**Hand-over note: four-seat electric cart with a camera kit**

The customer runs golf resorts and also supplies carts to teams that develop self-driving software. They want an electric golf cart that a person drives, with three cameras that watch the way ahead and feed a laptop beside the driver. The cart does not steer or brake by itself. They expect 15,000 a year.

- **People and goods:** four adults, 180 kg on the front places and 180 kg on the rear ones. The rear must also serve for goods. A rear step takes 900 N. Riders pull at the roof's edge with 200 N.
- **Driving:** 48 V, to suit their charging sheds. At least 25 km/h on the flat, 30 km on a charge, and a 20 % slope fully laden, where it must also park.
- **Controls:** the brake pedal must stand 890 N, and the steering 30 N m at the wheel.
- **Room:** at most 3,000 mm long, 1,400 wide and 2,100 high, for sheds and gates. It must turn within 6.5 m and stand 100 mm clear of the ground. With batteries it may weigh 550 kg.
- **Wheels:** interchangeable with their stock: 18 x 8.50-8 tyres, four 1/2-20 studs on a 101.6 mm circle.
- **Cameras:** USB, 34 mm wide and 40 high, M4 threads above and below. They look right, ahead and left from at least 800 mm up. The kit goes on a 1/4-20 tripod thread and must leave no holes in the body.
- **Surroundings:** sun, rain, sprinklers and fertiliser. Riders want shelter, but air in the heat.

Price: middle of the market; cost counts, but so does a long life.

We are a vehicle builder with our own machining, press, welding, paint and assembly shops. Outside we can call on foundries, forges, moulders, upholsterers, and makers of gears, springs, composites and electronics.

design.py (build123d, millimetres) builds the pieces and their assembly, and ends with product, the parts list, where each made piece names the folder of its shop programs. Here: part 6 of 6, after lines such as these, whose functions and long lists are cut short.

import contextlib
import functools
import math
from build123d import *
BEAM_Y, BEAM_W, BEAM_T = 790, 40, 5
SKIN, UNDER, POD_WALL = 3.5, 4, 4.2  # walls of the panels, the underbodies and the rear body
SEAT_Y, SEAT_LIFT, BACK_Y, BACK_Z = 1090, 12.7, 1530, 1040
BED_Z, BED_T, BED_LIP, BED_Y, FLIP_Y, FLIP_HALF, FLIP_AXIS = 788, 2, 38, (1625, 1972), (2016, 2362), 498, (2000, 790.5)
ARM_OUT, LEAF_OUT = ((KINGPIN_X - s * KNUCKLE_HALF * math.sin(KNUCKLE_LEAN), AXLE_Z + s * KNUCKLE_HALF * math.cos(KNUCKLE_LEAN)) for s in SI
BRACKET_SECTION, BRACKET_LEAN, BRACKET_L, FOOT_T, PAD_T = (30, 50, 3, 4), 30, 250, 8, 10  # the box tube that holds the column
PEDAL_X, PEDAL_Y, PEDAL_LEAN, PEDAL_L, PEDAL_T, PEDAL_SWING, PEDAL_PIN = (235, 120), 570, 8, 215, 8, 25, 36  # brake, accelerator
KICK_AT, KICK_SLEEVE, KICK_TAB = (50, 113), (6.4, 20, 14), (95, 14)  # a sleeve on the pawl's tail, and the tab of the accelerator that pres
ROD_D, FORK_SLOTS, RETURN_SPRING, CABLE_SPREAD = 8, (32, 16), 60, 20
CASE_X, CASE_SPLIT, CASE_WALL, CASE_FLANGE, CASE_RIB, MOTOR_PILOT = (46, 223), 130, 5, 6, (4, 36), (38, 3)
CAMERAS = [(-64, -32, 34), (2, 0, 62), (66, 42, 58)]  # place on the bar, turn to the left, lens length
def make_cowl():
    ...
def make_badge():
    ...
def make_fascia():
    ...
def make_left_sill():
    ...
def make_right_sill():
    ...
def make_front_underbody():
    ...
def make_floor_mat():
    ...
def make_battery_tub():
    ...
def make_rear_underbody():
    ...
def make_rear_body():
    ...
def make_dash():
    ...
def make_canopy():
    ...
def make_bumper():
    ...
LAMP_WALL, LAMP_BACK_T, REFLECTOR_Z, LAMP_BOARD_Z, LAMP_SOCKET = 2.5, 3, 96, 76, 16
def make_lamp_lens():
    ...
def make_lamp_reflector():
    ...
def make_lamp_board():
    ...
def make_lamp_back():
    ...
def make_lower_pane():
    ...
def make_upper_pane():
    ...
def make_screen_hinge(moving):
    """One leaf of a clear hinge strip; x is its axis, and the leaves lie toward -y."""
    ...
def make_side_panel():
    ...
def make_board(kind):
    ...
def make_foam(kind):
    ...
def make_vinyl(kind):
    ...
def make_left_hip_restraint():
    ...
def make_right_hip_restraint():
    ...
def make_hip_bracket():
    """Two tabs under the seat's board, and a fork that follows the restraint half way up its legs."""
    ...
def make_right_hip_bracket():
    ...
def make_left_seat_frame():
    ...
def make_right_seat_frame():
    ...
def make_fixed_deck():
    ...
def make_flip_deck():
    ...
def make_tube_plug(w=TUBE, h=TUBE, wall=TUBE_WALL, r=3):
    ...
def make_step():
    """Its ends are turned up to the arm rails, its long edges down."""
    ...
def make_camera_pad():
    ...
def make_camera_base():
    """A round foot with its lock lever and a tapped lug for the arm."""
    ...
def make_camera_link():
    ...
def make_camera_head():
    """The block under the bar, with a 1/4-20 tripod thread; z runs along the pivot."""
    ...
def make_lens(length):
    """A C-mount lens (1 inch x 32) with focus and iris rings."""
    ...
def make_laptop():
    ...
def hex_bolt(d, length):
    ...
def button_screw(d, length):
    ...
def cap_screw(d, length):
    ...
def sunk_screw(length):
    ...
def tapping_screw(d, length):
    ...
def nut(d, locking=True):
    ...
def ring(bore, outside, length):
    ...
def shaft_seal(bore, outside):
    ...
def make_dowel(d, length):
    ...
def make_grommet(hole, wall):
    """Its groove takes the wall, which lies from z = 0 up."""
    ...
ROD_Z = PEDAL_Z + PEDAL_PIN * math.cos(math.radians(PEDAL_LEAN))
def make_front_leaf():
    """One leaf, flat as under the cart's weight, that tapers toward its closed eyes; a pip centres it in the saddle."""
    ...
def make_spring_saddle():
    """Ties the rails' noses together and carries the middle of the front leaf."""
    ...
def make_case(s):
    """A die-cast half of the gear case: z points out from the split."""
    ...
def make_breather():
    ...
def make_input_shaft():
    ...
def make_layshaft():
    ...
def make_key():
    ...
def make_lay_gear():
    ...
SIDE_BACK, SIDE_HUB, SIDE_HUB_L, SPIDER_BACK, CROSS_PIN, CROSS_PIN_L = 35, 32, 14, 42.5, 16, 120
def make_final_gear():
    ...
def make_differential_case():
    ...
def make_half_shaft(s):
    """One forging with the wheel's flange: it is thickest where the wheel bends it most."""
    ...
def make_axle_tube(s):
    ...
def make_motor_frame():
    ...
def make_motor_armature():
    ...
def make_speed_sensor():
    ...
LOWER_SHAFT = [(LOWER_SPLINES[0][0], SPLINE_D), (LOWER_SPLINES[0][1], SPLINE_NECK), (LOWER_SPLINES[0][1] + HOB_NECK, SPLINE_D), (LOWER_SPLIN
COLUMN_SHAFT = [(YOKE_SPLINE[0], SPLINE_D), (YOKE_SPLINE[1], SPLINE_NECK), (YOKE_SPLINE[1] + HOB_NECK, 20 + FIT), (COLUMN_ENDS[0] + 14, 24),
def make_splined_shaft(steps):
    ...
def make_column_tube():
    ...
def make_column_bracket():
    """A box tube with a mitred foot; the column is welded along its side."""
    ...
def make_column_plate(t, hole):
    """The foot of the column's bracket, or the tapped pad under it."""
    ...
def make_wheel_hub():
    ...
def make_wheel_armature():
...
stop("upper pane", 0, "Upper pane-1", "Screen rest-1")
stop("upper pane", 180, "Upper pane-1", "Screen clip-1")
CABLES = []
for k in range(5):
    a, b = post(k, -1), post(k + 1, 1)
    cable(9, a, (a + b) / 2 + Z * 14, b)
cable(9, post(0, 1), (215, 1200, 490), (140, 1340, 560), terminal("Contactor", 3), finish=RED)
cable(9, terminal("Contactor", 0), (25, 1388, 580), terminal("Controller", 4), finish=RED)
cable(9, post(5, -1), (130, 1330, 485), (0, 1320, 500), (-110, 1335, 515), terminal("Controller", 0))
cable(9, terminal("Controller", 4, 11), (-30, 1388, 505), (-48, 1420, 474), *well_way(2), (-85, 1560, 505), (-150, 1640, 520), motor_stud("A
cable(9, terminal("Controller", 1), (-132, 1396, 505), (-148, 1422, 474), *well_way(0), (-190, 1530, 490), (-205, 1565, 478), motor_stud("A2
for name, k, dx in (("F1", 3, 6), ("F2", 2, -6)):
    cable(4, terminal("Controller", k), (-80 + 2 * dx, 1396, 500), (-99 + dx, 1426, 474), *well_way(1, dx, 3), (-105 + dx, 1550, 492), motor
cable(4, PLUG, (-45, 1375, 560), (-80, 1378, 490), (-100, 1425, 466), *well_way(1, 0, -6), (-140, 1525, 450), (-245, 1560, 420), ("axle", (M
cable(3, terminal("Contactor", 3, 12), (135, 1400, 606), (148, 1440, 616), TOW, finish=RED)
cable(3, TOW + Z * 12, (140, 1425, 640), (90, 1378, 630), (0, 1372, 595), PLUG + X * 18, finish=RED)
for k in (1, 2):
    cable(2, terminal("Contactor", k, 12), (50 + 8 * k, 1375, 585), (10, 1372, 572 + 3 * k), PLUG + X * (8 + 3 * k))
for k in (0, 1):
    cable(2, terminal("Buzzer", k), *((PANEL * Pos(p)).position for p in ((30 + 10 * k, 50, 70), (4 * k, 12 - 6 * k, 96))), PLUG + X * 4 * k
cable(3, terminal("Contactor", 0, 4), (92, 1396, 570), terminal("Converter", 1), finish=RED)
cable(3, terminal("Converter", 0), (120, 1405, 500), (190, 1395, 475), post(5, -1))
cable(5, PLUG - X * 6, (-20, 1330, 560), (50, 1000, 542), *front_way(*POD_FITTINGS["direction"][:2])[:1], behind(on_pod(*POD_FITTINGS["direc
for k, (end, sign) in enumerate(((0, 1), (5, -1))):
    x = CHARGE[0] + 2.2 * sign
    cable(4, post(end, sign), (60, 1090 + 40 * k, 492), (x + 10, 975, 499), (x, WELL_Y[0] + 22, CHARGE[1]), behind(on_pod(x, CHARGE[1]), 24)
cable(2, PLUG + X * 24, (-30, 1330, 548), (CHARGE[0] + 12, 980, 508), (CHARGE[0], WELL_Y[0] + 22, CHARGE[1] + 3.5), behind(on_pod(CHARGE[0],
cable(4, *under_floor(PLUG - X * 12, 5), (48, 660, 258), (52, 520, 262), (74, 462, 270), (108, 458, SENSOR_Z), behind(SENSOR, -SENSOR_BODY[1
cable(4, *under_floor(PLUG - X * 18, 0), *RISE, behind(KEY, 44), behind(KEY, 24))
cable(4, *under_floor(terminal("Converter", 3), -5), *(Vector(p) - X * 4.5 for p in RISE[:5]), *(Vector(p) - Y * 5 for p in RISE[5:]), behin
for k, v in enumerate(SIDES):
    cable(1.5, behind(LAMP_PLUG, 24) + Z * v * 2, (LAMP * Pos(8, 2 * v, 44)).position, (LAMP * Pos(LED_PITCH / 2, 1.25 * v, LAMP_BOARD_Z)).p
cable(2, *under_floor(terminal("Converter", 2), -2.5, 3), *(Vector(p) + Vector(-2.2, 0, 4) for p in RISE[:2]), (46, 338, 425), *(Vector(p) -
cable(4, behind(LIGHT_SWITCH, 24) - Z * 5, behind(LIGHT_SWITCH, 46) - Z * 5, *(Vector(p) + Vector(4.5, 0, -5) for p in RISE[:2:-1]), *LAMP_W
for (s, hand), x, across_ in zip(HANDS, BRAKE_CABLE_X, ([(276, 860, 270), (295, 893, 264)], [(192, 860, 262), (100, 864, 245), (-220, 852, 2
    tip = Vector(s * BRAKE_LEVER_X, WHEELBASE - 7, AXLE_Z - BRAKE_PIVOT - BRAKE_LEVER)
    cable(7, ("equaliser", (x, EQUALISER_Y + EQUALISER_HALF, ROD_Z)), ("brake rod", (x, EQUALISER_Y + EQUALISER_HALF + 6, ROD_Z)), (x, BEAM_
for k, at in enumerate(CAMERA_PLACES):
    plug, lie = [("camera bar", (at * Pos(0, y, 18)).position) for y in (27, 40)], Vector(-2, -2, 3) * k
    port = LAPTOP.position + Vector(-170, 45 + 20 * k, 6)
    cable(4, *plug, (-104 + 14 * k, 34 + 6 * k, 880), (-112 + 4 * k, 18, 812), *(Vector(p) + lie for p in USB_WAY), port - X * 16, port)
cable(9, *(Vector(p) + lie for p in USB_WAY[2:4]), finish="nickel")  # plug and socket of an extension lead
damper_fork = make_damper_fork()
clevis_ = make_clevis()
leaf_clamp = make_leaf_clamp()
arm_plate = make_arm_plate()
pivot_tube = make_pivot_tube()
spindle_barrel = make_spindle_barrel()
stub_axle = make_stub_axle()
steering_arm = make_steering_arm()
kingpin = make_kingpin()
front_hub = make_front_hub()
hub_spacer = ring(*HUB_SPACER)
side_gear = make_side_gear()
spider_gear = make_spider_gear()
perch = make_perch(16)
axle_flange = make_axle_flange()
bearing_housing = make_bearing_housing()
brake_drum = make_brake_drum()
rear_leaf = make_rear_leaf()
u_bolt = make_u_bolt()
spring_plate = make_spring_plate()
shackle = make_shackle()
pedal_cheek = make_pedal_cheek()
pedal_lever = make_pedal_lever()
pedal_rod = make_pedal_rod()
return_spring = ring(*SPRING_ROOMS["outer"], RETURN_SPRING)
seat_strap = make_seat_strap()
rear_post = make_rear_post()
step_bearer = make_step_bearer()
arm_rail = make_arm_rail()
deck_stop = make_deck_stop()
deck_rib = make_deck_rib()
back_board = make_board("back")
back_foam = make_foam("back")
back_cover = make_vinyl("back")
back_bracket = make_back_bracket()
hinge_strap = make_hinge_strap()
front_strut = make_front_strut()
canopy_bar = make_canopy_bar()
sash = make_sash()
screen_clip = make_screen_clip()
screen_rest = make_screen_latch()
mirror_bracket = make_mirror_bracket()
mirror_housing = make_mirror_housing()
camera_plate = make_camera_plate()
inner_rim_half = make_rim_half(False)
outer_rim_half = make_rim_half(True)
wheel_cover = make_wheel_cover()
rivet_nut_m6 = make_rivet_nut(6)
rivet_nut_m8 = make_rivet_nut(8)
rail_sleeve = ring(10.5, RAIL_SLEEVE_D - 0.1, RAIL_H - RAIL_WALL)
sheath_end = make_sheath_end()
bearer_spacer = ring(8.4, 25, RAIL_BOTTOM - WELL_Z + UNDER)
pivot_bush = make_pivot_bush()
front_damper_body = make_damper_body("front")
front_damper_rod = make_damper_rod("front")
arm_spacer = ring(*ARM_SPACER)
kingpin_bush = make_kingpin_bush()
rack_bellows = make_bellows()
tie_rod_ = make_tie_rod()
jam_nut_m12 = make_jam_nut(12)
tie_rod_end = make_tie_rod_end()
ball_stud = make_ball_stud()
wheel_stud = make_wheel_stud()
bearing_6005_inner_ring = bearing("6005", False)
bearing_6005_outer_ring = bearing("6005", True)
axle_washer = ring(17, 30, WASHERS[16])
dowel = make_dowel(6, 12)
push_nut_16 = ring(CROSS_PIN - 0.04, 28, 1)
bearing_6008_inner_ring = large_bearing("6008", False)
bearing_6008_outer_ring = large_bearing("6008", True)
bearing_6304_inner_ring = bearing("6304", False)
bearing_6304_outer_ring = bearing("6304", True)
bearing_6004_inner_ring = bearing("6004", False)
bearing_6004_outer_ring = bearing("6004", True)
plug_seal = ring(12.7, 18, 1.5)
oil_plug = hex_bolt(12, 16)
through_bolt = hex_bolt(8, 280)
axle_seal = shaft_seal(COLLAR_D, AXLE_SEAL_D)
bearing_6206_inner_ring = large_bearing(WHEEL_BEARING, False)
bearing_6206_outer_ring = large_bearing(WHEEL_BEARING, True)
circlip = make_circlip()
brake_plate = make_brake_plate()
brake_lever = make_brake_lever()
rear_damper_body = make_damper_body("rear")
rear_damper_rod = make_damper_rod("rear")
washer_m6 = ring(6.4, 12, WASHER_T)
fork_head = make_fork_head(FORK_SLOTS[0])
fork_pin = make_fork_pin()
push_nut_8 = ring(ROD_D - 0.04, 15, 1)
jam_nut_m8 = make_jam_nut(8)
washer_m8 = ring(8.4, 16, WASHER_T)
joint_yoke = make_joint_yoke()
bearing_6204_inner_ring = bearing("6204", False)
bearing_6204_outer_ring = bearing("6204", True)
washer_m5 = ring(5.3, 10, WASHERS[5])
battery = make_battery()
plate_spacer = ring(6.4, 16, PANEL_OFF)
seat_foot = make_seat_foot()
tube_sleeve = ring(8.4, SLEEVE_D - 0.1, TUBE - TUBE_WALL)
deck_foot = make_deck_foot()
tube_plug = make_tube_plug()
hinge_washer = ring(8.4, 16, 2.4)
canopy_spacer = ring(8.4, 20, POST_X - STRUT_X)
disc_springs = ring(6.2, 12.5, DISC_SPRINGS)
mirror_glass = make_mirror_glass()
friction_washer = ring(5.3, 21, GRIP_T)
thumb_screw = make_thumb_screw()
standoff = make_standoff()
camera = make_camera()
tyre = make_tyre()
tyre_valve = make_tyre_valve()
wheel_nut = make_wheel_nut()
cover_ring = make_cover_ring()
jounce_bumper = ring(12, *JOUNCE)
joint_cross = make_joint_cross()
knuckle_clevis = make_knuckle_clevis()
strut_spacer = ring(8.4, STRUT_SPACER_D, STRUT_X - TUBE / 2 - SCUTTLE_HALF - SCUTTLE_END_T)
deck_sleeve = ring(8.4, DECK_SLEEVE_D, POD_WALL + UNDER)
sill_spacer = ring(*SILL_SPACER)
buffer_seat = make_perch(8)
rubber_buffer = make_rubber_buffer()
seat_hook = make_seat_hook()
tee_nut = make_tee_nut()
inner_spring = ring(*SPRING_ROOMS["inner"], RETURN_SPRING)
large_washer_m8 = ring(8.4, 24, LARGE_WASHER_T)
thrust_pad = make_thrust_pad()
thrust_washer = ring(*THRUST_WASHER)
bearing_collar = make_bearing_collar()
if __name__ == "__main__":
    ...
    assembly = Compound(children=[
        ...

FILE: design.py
        *[at * damper_fork for at in PLACES["Damper fork"]],  # Damper fork
        *[at * clevis_ for at in PLACES["Clevis"]],  # Clevis
        *[at * knuckle_clevis for at in PLACES["Knuckle clevis"]],  # Knuckle clevis
        PLACES["Spring saddle"][0] * make_spring_saddle(),  # Spring saddle-1
        *[at * leaf_clamp for at in PLACES["Leaf clamp"]],  # Leaf clamp
        *[at * arm_plate for at in PLACES["Arm plate"]],  # Arm plate
        *[at * pivot_tube for at in PLACES["Pivot tube"]],  # Pivot tube
        *[at * spindle_barrel for at in PLACES["Spindle barrel"]],  # Spindle barrel
        *[at * stub_axle for at in PLACES["Stub axle"]],  # Stub axle
        *[at * steering_arm for at in PLACES["Steering arm"]],  # Steering arm
        *[at * kingpin for at in PLACES["Kingpin"]],  # Kingpin
        *[at * front_hub for at in PLACES["Front hub"]],  # Front hub
        *[at * hub_spacer for at in PLACES["Hub spacer"]],  # Hub spacer
        PLACES["Right gear case"][0] * make_case(-1),  # Right gear case-1
        PLACES["Differential case"][0] * make_differential_case(),  # Differential case-1
        *[at * side_gear for at in PLACES["Side gear"]],  # Side gear
        *[at * spider_gear for at in PLACES["Spider gear"]],  # Spider gear
        *[at * thrust_pad for at in PLACES["Thrust pad"]],  # Thrust pad
        PLACES["Final gear"][0] * make_final_gear(),  # Final gear-1
        PLACES["Layshaft"][0] * make_layshaft(),  # Layshaft-1
        PLACES["Lay gear"][0] * make_lay_gear(),  # Lay gear-1
        PLACES["Input shaft"][0] * make_input_shaft(),  # Input shaft-1
        PLACES["Left gear case"][0] * make_case(1),  # Left gear case-1
        PLACES["Left axle tube"][0] * make_axle_tube(1),  # Left axle tube-1
        *[at * perch for at in PLACES["Perch"]],  # Perch
        *[at * buffer_seat for at in PLACES["Buffer seat"]],  # Buffer seat
        *[at * axle_flange for at in PLACES["Axle flange"]],  # Axle flange
        *[at * bearing_housing for at in PLACES["Bearing housing"]],  # Bearing housing
        PLACES["Left half shaft"][0] * make_half_shaft(1),  # Left half shaft-1
        *[at * brake_drum for at in PLACES["Brake drum"]],  # Brake drum
        *[at * rear_leaf for at in PLACES["Rear leaf"]],  # Rear leaf
        *[at * u_bolt for at in PLACES["U-bolt"]],  # U-bolt
        *[at * rubber_buffer for at in PLACES["Rubber buffer"]],  # Rubber buffer
        *[at * spring_plate for at in PLACES["Spring plate"]],  # Spring plate
        PLACES["Right axle tube"][0] * make_axle_tube(-1),  # Right axle tube-1
        PLACES["Right half shaft"][0] * make_half_shaft(-1),  # Right half shaft-1
        *[at * shackle for at in PLACES["Shackle"]],  # Shackle
        PLACES["Front underbody"][0] * make_front_underbody(),  # Front underbody-1
        PLACES["Battery tub"][0] * make_battery_tub(),  # Battery tub-1
        PLACES["Rear underbody"][0] * make_rear_underbody(),  # Rear underbody-1
        PLACES["Pedal tray"][0] * make_pedal_tray(),  # Pedal tray-1
        *[at * pedal_cheek for at in PLACES["Pedal cheek"]],  # Pedal cheek
        PLACES["Pedal stop"][0] * make_pedal_stop(),  # Pedal stop-1
        *[at * pedal_lever for at in PLACES["Pedal lever"]],  # Pedal lever
        *[at * pedal_rod for at in PLACES["Pedal rod"]],  # Pedal rod
        *[at * return_spring for at in PLACES["Return spring"]],  # Return spring
        *[at * large_washer_m8 for at in PLACES["Large washer M8"]],  # Large washer M8
        *[at * inner_spring for at in PLACES["Inner spring"]],  # Inner spring
        PLACES["Equaliser"][0] * make_equaliser(),  # Equaliser-1
        PLACES["Equaliser fork"][0] * make_fork_head(FORK_SLOTS[1]),  # Equaliser fork-1
        PLACES["Floor mat"][0] * make_floor_mat(),  # Floor mat-1
        PLACES["Brake tread"][0] * make_pedal_plate("brake"),  # Brake tread-1
        PLACES["Brake pad"][0] * make_pedal_pad("brake"),  # Brake pad-1
        PLACES["Accelerator tread"][0] * make_pedal_plate("accelerator"),  # Accelerator tread-1
        PLACES["Accelerator pad"][0] * make_pedal_pad("accelerator"),  # Accelerator pad-1
        PLACES["Park catch"][0] * make_park_catch(),  # Park catch-1

        PLACES["Park pawl"][0] * make_park_pawl(),  # Park pawl-1
        PLACES["Bolt M6x30"][0] * hex_bolt(6, 30),  # Bolt M6x30-1
        PLACES["Kick-off sleeve"][0] * ring(*KICK_SLEEVE),  # Kick-off sleeve-1
        PLACES["Park pad"][0] * make_pedal_pad("park"),  # Park pad-1
        PLACES["Pawl spring"][0] * ring(*PAWL_SPRING_ROOM, PAWL_SPRING),  # Pawl spring-1
        PLACES["Lower shaft"][0] * make_splined_shaft(LOWER_SHAFT),  # Lower shaft-1
        PLACES["Column tube"][0] * make_column_tube(),  # Column tube-1
        PLACES["Column bracket"][0] * make_column_bracket(),  # Column bracket-1
        PLACES["Column foot"][0] * make_column_plate(FOOT_T, 9),  # Column foot-1
        PLACES["Column shaft"][0] * make_splined_shaft(COLUMN_SHAFT),  # Column shaft-1
        PLACES["Dash"][0] * make_dash(),  # Dash-1
        PLACES["Side panel"][0] * make_side_panel(),  # Side panel-1
        PLACES["Hold-down"][0] * make_hold_down(),  # Hold-down-1
        PLACES["Electrical plate"][0] * make_electrical_plate(),  # Electrical plate-1
        PLACES["Rear body"][0] * make_rear_body(),  # Rear body-1
        PLACES["Left hip restraint"][0] * make_left_hip_restraint(),  # Left hip restraint-1
        PLACES["Hip bracket"][0] * make_hip_bracket(),  # Hip bracket-1
        PLACES["Right hip restraint"][0] * make_right_hip_restraint(),  # Right hip restraint-1
        PLACES["Right hip bracket"][0] * make_right_hip_bracket(),  # Right hip bracket-1
        *[at * seat_strap for at in PLACES["Seat strap"]],  # Seat strap
        *[at * seat_hook for at in PLACES["Seat hook"]],  # Seat hook
        PLACES["Front board"][0] * make_board("front"),  # Front board-1
        PLACES["Front foam"][0] * make_foam("front"),  # Front foam-1
        PLACES["Front cover"][0] * make_vinyl("front"),  # Front cover-1
        PLACES["Wheel armature"][0] * make_wheel_armature(),  # Wheel armature-1
        PLACES["Wheel ring"][0] * make_wheel_ring(),  # Wheel ring-1
        PLACES["Wheel hub"][0] * make_wheel_hub(),  # Wheel hub-1
        PLACES["Wheel grip"][0] * make_wheel_grip(),  # Wheel grip-1
        PLACES["Card holder"][0] * make_card_holder(),  # Card holder-1
        PLACES["Left seat frame"][0] * make_left_seat_frame(),  # Left seat frame-1
        *[at * rear_post for at in PLACES["Rear post"]],  # Rear post
        PLACES["Right seat frame"][0] * make_right_seat_frame(),  # Right seat frame-1
        PLACES["Fixed deck"][0] * make_fixed_deck(),  # Fixed deck-1
        *[at * deck_rib for at in PLACES["Deck rib"]],  # Deck rib
        *[at * step_bearer for at in PLACES["Step bearer"]],  # Step bearer
        PLACES["Step"][0] * make_step(),  # Step-1
        *[at * arm_rail for at in PLACES["Arm rail"]],  # Arm rail
        *[at * deck_stop for at in PLACES["Deck stop"]],  # Deck stop
        *[at * back_board for at in PLACES["Back board"]],  # Back board
        *[at * back_foam for at in PLACES["Back foam"]],  # Back foam
        *[at * back_cover for at in PLACES["Back cover"]],  # Back cover
        *[at * back_bracket for at in PLACES["Back bracket"]],  # Back bracket
        PLACES["Rear board"][0] * make_board("rear"),  # Rear board-1
        PLACES["Rear foam"][0] * make_foam("rear"),  # Rear foam-1
        PLACES["Rear cover"][0] * make_vinyl("rear"),  # Rear cover-1
        PLACES["Flip deck"][0] * make_flip_deck(),  # Flip deck-1
        *[at * hinge_strap for at in PLACES["Hinge strap"]],  # Hinge strap
        PLACES["Fascia"][0] * make_fascia(),  # Fascia-1
        PLACES["Cowl"][0] * make_cowl(),  # Cowl-1
        PLACES["Badge"][0] * make_badge(),  # Badge-1
        PLACES["Lamp reflector"][0] * make_lamp_reflector(),  # Lamp reflector-1
        PLACES["Lamp board"][0] * make_lamp_board(),  # Lamp board-1
        PLACES["Lamp back"][0] * make_lamp_back(),  # Lamp back-1
        PLACES["Lamp lens"][0] * make_lamp_lens(),  # Lamp lens-1
        PLACES["Bumper"][0] * make_bumper(),  # Bumper-1
        *[at * front_strut for at in PLACES["Front strut"]],  # Front strut
        PLACES["Left sill"][0] * make_left_sill(),  # Left sill-1
        PLACES["Right sill"][0] * make_right_sill(),  # Right sill-1
        PLACES["Canopy"][0] * make_canopy(),  # Canopy-1
        *[at * canopy_bar for at in PLACES["Canopy bar"]],  # Canopy bar
        *[at * sash for at in PLACES["Sash"]],  # Sash
        *[at * screen_clip for at in PLACES["Screen clip"]],  # Screen clip
        PLACES["Lower pane"][0] * make_lower_pane(),  # Lower pane-1
        *[at * screen_rest for at in PLACES["Screen rest"]],  # Screen rest
        PLACES["Upper pane"][0] * make_upper_pane(),  # Upper pane-1
        *[at * mirror_bracket for at in PLACES["Mirror bracket"]],  # Mirror bracket
        *[at * mirror_housing for at in PLACES["Mirror housing"]],  # Mirror housing
        PLACES["Camera link"][0] * make_camera_link(),  # Camera link-1
        PLACES["Camera head"][0] * make_camera_head(),  # Camera head-1
        *[at * camera_plate for at in PLACES["Camera plate"]],  # Camera plate
        *[at * inner_rim_half for at in PLACES["Inner rim half"]],  # Inner rim half
        *[at * outer_rim_half for at in PLACES["Outer rim half"]],  # Outer rim half
        *[at * wheel_cover for at in PLACES["Wheel cover"]],  # Wheel cover
        *[at * rivet_nut_m6 for at in PLACES["Rivet nut M6"]],  # Rivet nut M6
        *[at * rivet_nut_m8 for at in PLACES["Rivet nut M8"]],  # Rivet nut M8
        *[at * rail_sleeve for at in PLACES["Rail sleeve"]],  # Rail sleeve
        PLACES["Harness grommet"][0] * make_grommet(20, BEAM_T),  # Harness grommet-1
        *[at * sheath_end for at in PLACES["Sheath end"]],  # Sheath end
        *[at * bearer_spacer for at in PLACES["Bearer spacer"]],  # Bearer spacer
        PLACES["Front leaf"][0] * make_front_leaf(),  # Front leaf-1
        *[at * pivot_bush for at in PLACES["Pivot bush"]],  # Pivot bush
        *[at * front_damper_body for at in PLACES["Front damper body"]],  # Front damper body
        *[at * front_damper_rod for at in PLACES["Front damper rod"]],  # Front damper rod
        *[at * jounce_bumper for at in PLACES["Jounce bumper"]],  # Jounce bumper
        *[at * arm_spacer for at in PLACES["Arm spacer"]],  # Arm spacer
        *[at * kingpin_bush for at in PLACES["Kingpin bush"]],  # Kingpin bush
        PLACES["Rack housing"][0] * make_rack_housing(),  # Rack housing-1
        PLACES["Rack bar"][0] * make_rack_bar(),  # Rack bar-1
        PLACES["Rack pinion"][0] * make_rack_pinion(),  # Rack pinion-1
        *[at * rack_bellows for at in PLACES["Rack bellows"]],  # Rack bellows
        *[at * tie_rod_ for at in PLACES["Tie rod"]],  # Tie rod
        *[at * jam_nut_m12 for at in PLACES["Jam nut M12"]],  # Jam nut M12
        *[at * tie_rod_end for at in PLACES["Tie rod end"]],  # Tie rod end
        *[at * ball_stud for at in PLACES["Ball stud"]],  # Ball stud
        *[at * wheel_stud for at in PLACES["Wheel stud"]],  # Wheel stud
        *[at * bearing_6005_inner_ring for at in PLACES["Bearing 6005 inner ring"]],  # Bearing 6005 inner ring
        *[at * bearing_6005_outer_ring for at in PLACES["Bearing 6005 outer ring"]],  # Bearing 6005 outer ring
        *[at * axle_washer for at in PLACES["Axle washer"]],  # Axle washer
        *[at * dowel for at in PLACES["Dowel"]],  # Dowel
        PLACES["Cross pin"][0] * make_dowel(CROSS_PIN, CROSS_PIN_L),  # Cross pin-1
        *[at * push_nut_16 for at in PLACES["Push nut 16"]],  # Push nut 16
        *[at * thrust_washer for at in PLACES["Thrust washer"]],  # Thrust washer
        *[at * bearing_6008_inner_ring for at in PLACES["Bearing 6008 inner ring"]],  # Bearing 6008 inner ring
        *[at * bearing_6008_outer_ring for at in PLACES["Bearing 6008 outer ring"]],  # Bearing 6008 outer ring
        PLACES["Key"][0] * make_key(),  # Key-1
        *[at * bearing_6304_inner_ring for at in PLACES["Bearing 6304 inner ring"]],  # Bearing 6304 inner ring
        *[at * bearing_6304_outer_ring for at in PLACES["Bearing 6304 outer ring"]],  # Bearing 6304 outer ring
        *[at * bearing_6004_inner_ring for at in PLACES["Bearing 6004 inner ring"]],  # Bearing 6004 inner ring
        *[at * bearing_6004_outer_ring for at in PLACES["Bearing 6004 outer ring"]],  # Bearing 6004 outer ring
        PLACES["Input seal"][0] * shaft_seal(20, MOTOR_PILOT[0]),  # Input seal-1
        *[at * plug_seal for at in PLACES["Plug seal"]],  # Plug seal
        *[at * oil_plug for at in PLACES["Oil plug"]],  # Oil plug
        PLACES["Breather"][0] * make_breather(),  # Breather-1
        PLACES["Motor frame"][0] * make_motor_frame(),  # Motor frame-1
        PLACES["Motor armature"][0] * make_motor_armature(),  # Motor armature-1
        PLACES["Speed sensor"][0] * make_speed_sensor(),  # Speed sensor-1
        *[at * through_bolt for at in PLACES["Through bolt"]],  # Through bolt
        *[at * axle_seal for at in PLACES["Axle seal"]],  # Axle seal
        *[at * bearing_6206_inner_ring for at in PLACES["Bearing 6206 inner ring"]],  # Bearing 6206 inner ring
        *[at * bearing_6206_outer_ring for at in PLACES["Bearing 6206 outer ring"]],  # Bearing 6206 outer ring
        *[at * circlip for at in PLACES["Circlip"]],  # Circlip
        *[at * bearing_collar for at in PLACES["Bearing collar"]],  # Bearing collar
        *[at * brake_plate for at in PLACES["Brake plate"]],  # Brake plate
        *[at * brake_lever for at in PLACES["Brake lever"]],  # Brake lever
        *[at * rear_damper_body for at in PLACES["Rear damper body"]],  # Rear damper body
        *[at * rear_damper_rod for at in PLACES["Rear damper rod"]],  # Rear damper rod
        *[at * washer_m6 for at in PLACES["Washer M6"]],  # Washer M6
        PLACES["Throttle sensor"][0] * make_throttle_sensor(),  # Throttle sensor-1
        PLACES["Throttle plunger"][0] * make_throttle_plunger(),  # Throttle plunger-1
        *[at * fork_head for at in PLACES["Fork head"]],  # Fork head
        *[at * fork_pin for at in PLACES["Fork pin"]],  # Fork pin
        *[at * push_nut_8 for at in PLACES["Push nut 8"]],  # Push nut 8
        *[at * jam_nut_m8 for at in PLACES["Jam nut M8"]],  # Jam nut M8
        *[at * washer_m8 for at in PLACES["Washer M8"]],  # Washer M8
        *[at * joint_yoke for at in PLACES["Joint yoke"]],  # Joint yoke
        *[at * joint_cross for at in PLACES["Joint cross"]],  # Joint cross
        *[at * bearing_6204_inner_ring for at in PLACES["Bearing 6204 inner ring"]],  # Bearing 6204 inner ring
        *[at * bearing_6204_outer_ring for at in PLACES["Bearing 6204 outer ring"]],  # Bearing 6204 outer ring
        PLACES["Key switch"][0] * make_panel_fitting(22, SKIN, 30, (2.5, 28)),  # Key switch-1
        PLACES["Light switch"][0] * make_panel_fitting(22, SKIN, 30, (14, 6)),  # Light switch-1
        *[at * washer_m5 for at in PLACES["Washer M5"]],  # Washer M5
        *[at * battery for at in PLACES["Battery"]],  # Battery
        *[at * plate_spacer for at in PLACES["Plate spacer"]],  # Plate spacer
        PLACES["Controller"][0] * make_unit("Controller"),  # Controller-1
        PLACES["Contactor"][0] * make_unit("Contactor"),  # Contactor-1
        PLACES["Converter"][0] * make_unit("Converter"),  # Converter-1
        PLACES["Tow switch"][0] * make_unit("Tow switch"),  # Tow switch-1
        PLACES["Buzzer"][0] * make_unit("Buzzer"),  # Buzzer-1
        PLACES["Direction switch"][0] * make_panel_fitting(22, POD_WALL, 36, (14, 6)),  # Direction switch-1
        PLACES["Charge socket"][0] * make_panel_fitting(25, POD_WALL, 44, pins=CHARGE_PINS),  # Charge socket-1
        PLACES["Lamp socket"][0] * make_panel_fitting(LAMP_SOCKET, LAMP_BACK_T, 24, pins=LAMP_PINS),  # Lamp socket-1
        PLACES["Lamp plug"][0] * make_lamp_plug(),  # Lamp plug-1
        *[at * seat_foot for at in PLACES["Seat foot"]],  # Seat foot
        *[at * button_screw(8, 25) for at in PLACES["Button screw M8x25"]],  # Button screw M8x25
        *[at * tee_nut for at in PLACES["Tee nut"]],  # Tee nut
        *[at * tube_sleeve for at in PLACES["Tube sleeve"]],  # Tube sleeve
        PLACES["Bracket plug"][0] * make_tube_plug(*BRACKET_SECTION),  # Bracket plug-1
        *[at * sill_spacer for at in PLACES["Sill spacer"]],  # Sill spacer
        *[at * deck_sleeve for at in PLACES["Deck sleeve"]],  # Deck sleeve
        *[at * strut_spacer for at in PLACES["Strut spacer"]],  # Strut spacer
        *[at * deck_foot for at in PLACES["Deck foot"]],  # Deck foot
        *[at * tube_plug for at in PLACES["Tube plug"]],  # Tube plug
        *[at * hinge_washer for at in PLACES["Hinge washer"]],  # Hinge washer
        *[at * canopy_spacer for at in PLACES["Canopy spacer"]],  # Canopy spacer
        PLACES["Screen hinge"][0] * make_screen_hinge(False),  # Screen hinge-1
        PLACES["Screen hinge leaf"][0] * make_screen_hinge(True),  # Screen hinge leaf-1
        *[at * disc_springs for at in PLACES["Disc springs"]],  # Disc springs
        *[at * mirror_glass for at in PLACES["Mirror glass"]],  # Mirror glass
        PLACES["Mount pad"][0] * make_camera_pad(),  # Mount pad-1
        PLACES["Mount foot"][0] * make_camera_base(),  # Mount foot-1
        *[at * friction_washer for at in PLACES["Friction washer"]],  # Friction washer
        *[at * thumb_screw for at in PLACES["Thumb screw"]],  # Thumb screw
        PLACES["Tripod screw"][0] * button_screw(6.35, 10),  # Tripod screw-1
        *[at * standoff for at in PLACES["Standoff"]],  # Standoff
        *[at * camera for at in PLACES["Camera"]],  # Camera
        PLACES["Wide lens"][0] * make_lens(CAMERAS[0][2]),  # Wide lens-1
        PLACES["Long lens"][0] * make_lens(CAMERAS[1][2]),  # Long lens-1
        PLACES["Zoom lens"][0] * make_lens(CAMERAS[2][2]),  # Zoom lens-1
        PLACES["Laptop"][0] * make_laptop(),  # Laptop-1
        *[at * tyre for at in PLACES["Tyre"]],  # Tyre
        *[at * tyre_valve for at in PLACES["Tyre valve"]],  # Tyre valve
        *[at * wheel_nut for at in PLACES["Wheel nut"]],  # Wheel nut
        *[at * cover_ring for at in PLACES["Cover ring"]],  # Cover ring
        *[at * hex_bolt(10, 100) for at in PLACES["Bolt M10x100"]],  # Bolt M10x100
        *[at * hex_bolt(10, 190) for at in PLACES["Bolt M10x190"]],  # Bolt M10x190
        *[at * hex_bolt(10, 25) for at in PLACES["Bolt M10x25"]],  # Bolt M10x25
        *[at * hex_bolt(10, 30) for at in PLACES["Bolt M10x30"]],  # Bolt M10x30
        *[at * hex_bolt(10, 45) for at in PLACES["Bolt M10x45"]],  # Bolt M10x45
        *[at * hex_bolt(10, 85) for at in PLACES["Bolt M10x85"]],  # Bolt M10x85
        *[at * hex_bolt(6, 16) for at in PLACES["Bolt M6x16"]],  # Bolt M6x16
        *[at * hex_bolt(6, 20) for at in PLACES["Bolt M6x20"]],  # Bolt M6x20
        *[at * hex_bolt(6, 25) for at in PLACES["Bolt M6x25"]],  # Bolt M6x25
        *[at * hex_bolt(6, 50) for at in PLACES["Bolt M6x50"]],  # Bolt M6x50
        *[at * hex_bolt(6, 70) for at in PLACES["Bolt M6x70"]],  # Bolt M6x70
        *[at * hex_bolt(8, 16) for at in PLACES["Bolt M8x16"]],  # Bolt M8x16
        *[at * hex_bolt(8, 20) for at in PLACES["Bolt M8x20"]],  # Bolt M8x20
        *[at * hex_bolt(8, 25) for at in PLACES["Bolt M8x25"]],  # Bolt M8x25
        *[at * hex_bolt(8, 30) for at in PLACES["Bolt M8x30"]],  # Bolt M8x30
        *[at * hex_bolt(8, 45) for at in PLACES["Bolt M8x45"]],  # Bolt M8x45
        *[at * hex_bolt(8, 40) for at in PLACES["Bolt M8x40"]],  # Bolt M8x40
        *[at * hex_bolt(8, 70) for at in PLACES["Bolt M8x70"]],  # Bolt M8x70
        *[at * button_screw(4, 8) for at in PLACES["Button screw M4x8"]],  # Button screw M4x8
        *[at * button_screw(5, 16) for at in PLACES["Button screw M5x16"]],  # Button screw M5x16
        *[at * button_screw(5, 20) for at in PLACES["Button screw M5x20"]],  # Button screw M5x20
        *[at * button_screw(8, 45) for at in PLACES["Button screw M8x45"]],  # Button screw M8x45
        *[at * button_screw(8, 70) for at in PLACES["Button screw M8x70"]],  # Button screw M8x70
        *[at * button_screw(8, 90) for at in PLACES["Button screw M8x90"]],  # Button screw M8x90
        *[at * cap_screw(6, 25) for at in PLACES["Cap screw M6x25"]],  # Cap screw M6x25
        *[at * sunk_screw(16) for at in PLACES["Countersunk screw M6x16"]],  # Countersunk screw M6x16
        *[at * sunk_screw(20) for at in PLACES["Countersunk screw M6x20"]],  # Countersunk screw M6x20
        *[at * nut(10) for at in PLACES["Lock nut M10"]],  # Lock nut M10
        *[at * nut(16) for at in PLACES["Lock nut M16"]],  # Lock nut M16
        *[at * nut(5) for at in PLACES["Lock nut M5"]],  # Lock nut M5
        *[at * nut(6) for at in PLACES["Lock nut M6"]],  # Lock nut M6

        *[at * nut(8) for at in PLACES["Lock nut M8"]],  # Lock nut M8
        *[at * tapping_screw(2.9, 9.5) for at in PLACES["Tapping screw 2.9x9.5"]],  # Tapping screw 2.9x9.5
        *[at * tapping_screw(4.8, 13) for at in PLACES["Tapping screw 4.8x13"]],  # Tapping screw 4.8x13
        *[at * tapping_screw(4.8, 16) for at in PLACES["Tapping screw 4.8x16"]],  # Tapping screw 4.8x16
        *[at * tapping_screw(4.8, 19) for at in PLACES["Tapping screw 4.8x19"]],  # Tapping screw 4.8x19
        *[at * tapping_screw(4.8, 25) for at in PLACES["Tapping screw 4.8x25"]],  # Tapping screw 4.8x25
    ])

    # In a turn the leaning kingpins press the inner wheel down, and its spring gives way
    STRAIGHT, LEFT, RIGHT = ({"steering": turn, "left front suspension": left, "right front suspension": right, "rear suspension": 0} for turn, left, right in ((0, 0, 0), (330, 2.3, -0.7), (-330, -0.7, 2.3)))
    product = {
        "name": "Four-seat electric golf cart with a three-camera perception kit",
        "yearly": 15000,
        "pieces": PIECES,
        "bodies": BODIES,
        "joins": JOINS,
        "joints": JOINTS,
        "stops": STOPS,
        "loops": LOOPS,
        "couples": COUPLES,
        "followers": [{"joint": "throttle plunger", "between": ["Throttle plunger-1", "Pedal lever-2"], "toward": -1}],
        "springs": [{"copy": f"{spring}-{k + 1}", "from": ["frame", [x, SPRING_Y[0], ROD_Z]], "to": [f"{kind} rod", [x, SPRING_Y[1], ROD_Z]]} for k, (x, kind) in enumerate(zip(PEDAL_X, PEDALS)) for spring in ("Return spring", "Inner spring")]
        + [{"copy": "Pawl spring-1", "from": ["brake pedal", xyz(PAWL_SPRING_AT.position)], "to": ["park pawl", xyz((PAWL_SPRING_AT * Pos(0, 0, PAWL_SPRING)).position)]}]
        + [{"copy": "Front leaf-1", **{end: [f"{hand} leaf end", xyz((s * LEAF_OUT[0], 0, LEAF_OUT[1]))] for end, (s, hand) in zip(("from", "to"), HANDS)}}],
        "bends": [[f"Screen {kind}-{k}", "Upper pane-1"] for kind in ("rest", "clip") for k in (1, 2)] + [[f"Jounce bumper-{k}", f"Front damper body-{k}"] for k in (1, 2)]
        + [[f"Rubber buffer-{k + 1}", f"{hand.title()} rail-1"] for k, (_, hand) in enumerate(HANDS)],
        "rolls": {"along": [0, -1, 0], "wheels": [["left front wheel", "Tyre-1"], ["traction", "Tyre-2"], ["right front wheel", "Tyre-3"], ["traction", "Tyre-4"]], "driven_by": "traction"},
        "drives": [{"joint": "traction", "by": ["Motor frame-1", "Motor armature-1"], "rated": 80, "peak": 540, "speed": 2160}],
        "tools": [{"on": "Front cover-1", "at": [0, SEAT_Y, LAPTOP.position.Z], "payload_kg": 180}, {"on": "Fixed deck-1", "at": [0, sum(BED_Y) / 2, BED_Z], "payload_kg": 180}],
        "carries": [{"on": ["Front cover-1"], "newtons": 1800}, {"on": ["Fixed deck-1"], "newtons": 1800}, {"on": ["Step-1"], "newtons": 900}],
        # Supply: six batteries in series give 48 V, 250 A peak. Plus goes through the 300 A fuse and the contactor to the controller's B+, minus to its B-.
        # Motor: armature A1 and A2 on B+ and M- by 21 mm2 cables; field F1 and F2 on the controller's 50 A bridge; the speed sensor on its 15 V input.
        # Logic: 48 V, 10 A fuse, through the tow switch to the controller's plug. Key switch, direction switch and throttle sensor are its inputs, each on a lead of
        # two to four cores; it drives the contactor's coil, so that key or tow switch cuts the drive, and the reversing buzzer. The brakes are worked by foot through two sheathed cables.
        # 12 V, 10 A: the converter, behind the contactor, feeds the lamp's plug through the light switch, and a second lead returns. 5 V, 0.9 A each: the laptop feeds and reads the cameras by USB.
        # Charging: two pins of the socket are on the pack; the third tells the controller that the charger is in, and it holds the contactor open.
        "cables": CABLES,
        "order": STEPS[0],
        "show": [
            {"move": {"camera arm": 10, "camera bar": -10}, "seconds": 0.6},
            {"light": True, "seconds": 0.3},
            {"move": {"accelerator pedal": PEDAL_SWING, "traction": 90, "camera arm": 0, "camera bar": 0}, "seconds": 0.7},
            {"move": {"traction": 450, **LEFT}, "seconds": 1.3, "steady": True},
            {"move": {"traction": 950, **RIGHT}, "seconds": 1.8, "steady": True},
            {"move": {"traction": 1080, "accelerator pedal": 0, "brake pedal": PEDAL_SWING, **STRAIGHT}, "seconds": 1},
            {"move": {"brake pedal": 0}, "seconds": 0.4},
        ],
        "spec": {"grams": 467000, "size": [2640, 1200, None], "volts": 48, "mates": [["Front hub-1", "PCD 101.6"], ["Brake drum-1", "PCD 101.6"], ["Camera head-1", "1/4-20"]],
                 "loads": [{"joint": "brake pedal", "newtons": 890}, {"joint": "steering", "newton_metres": 30}]},
    }
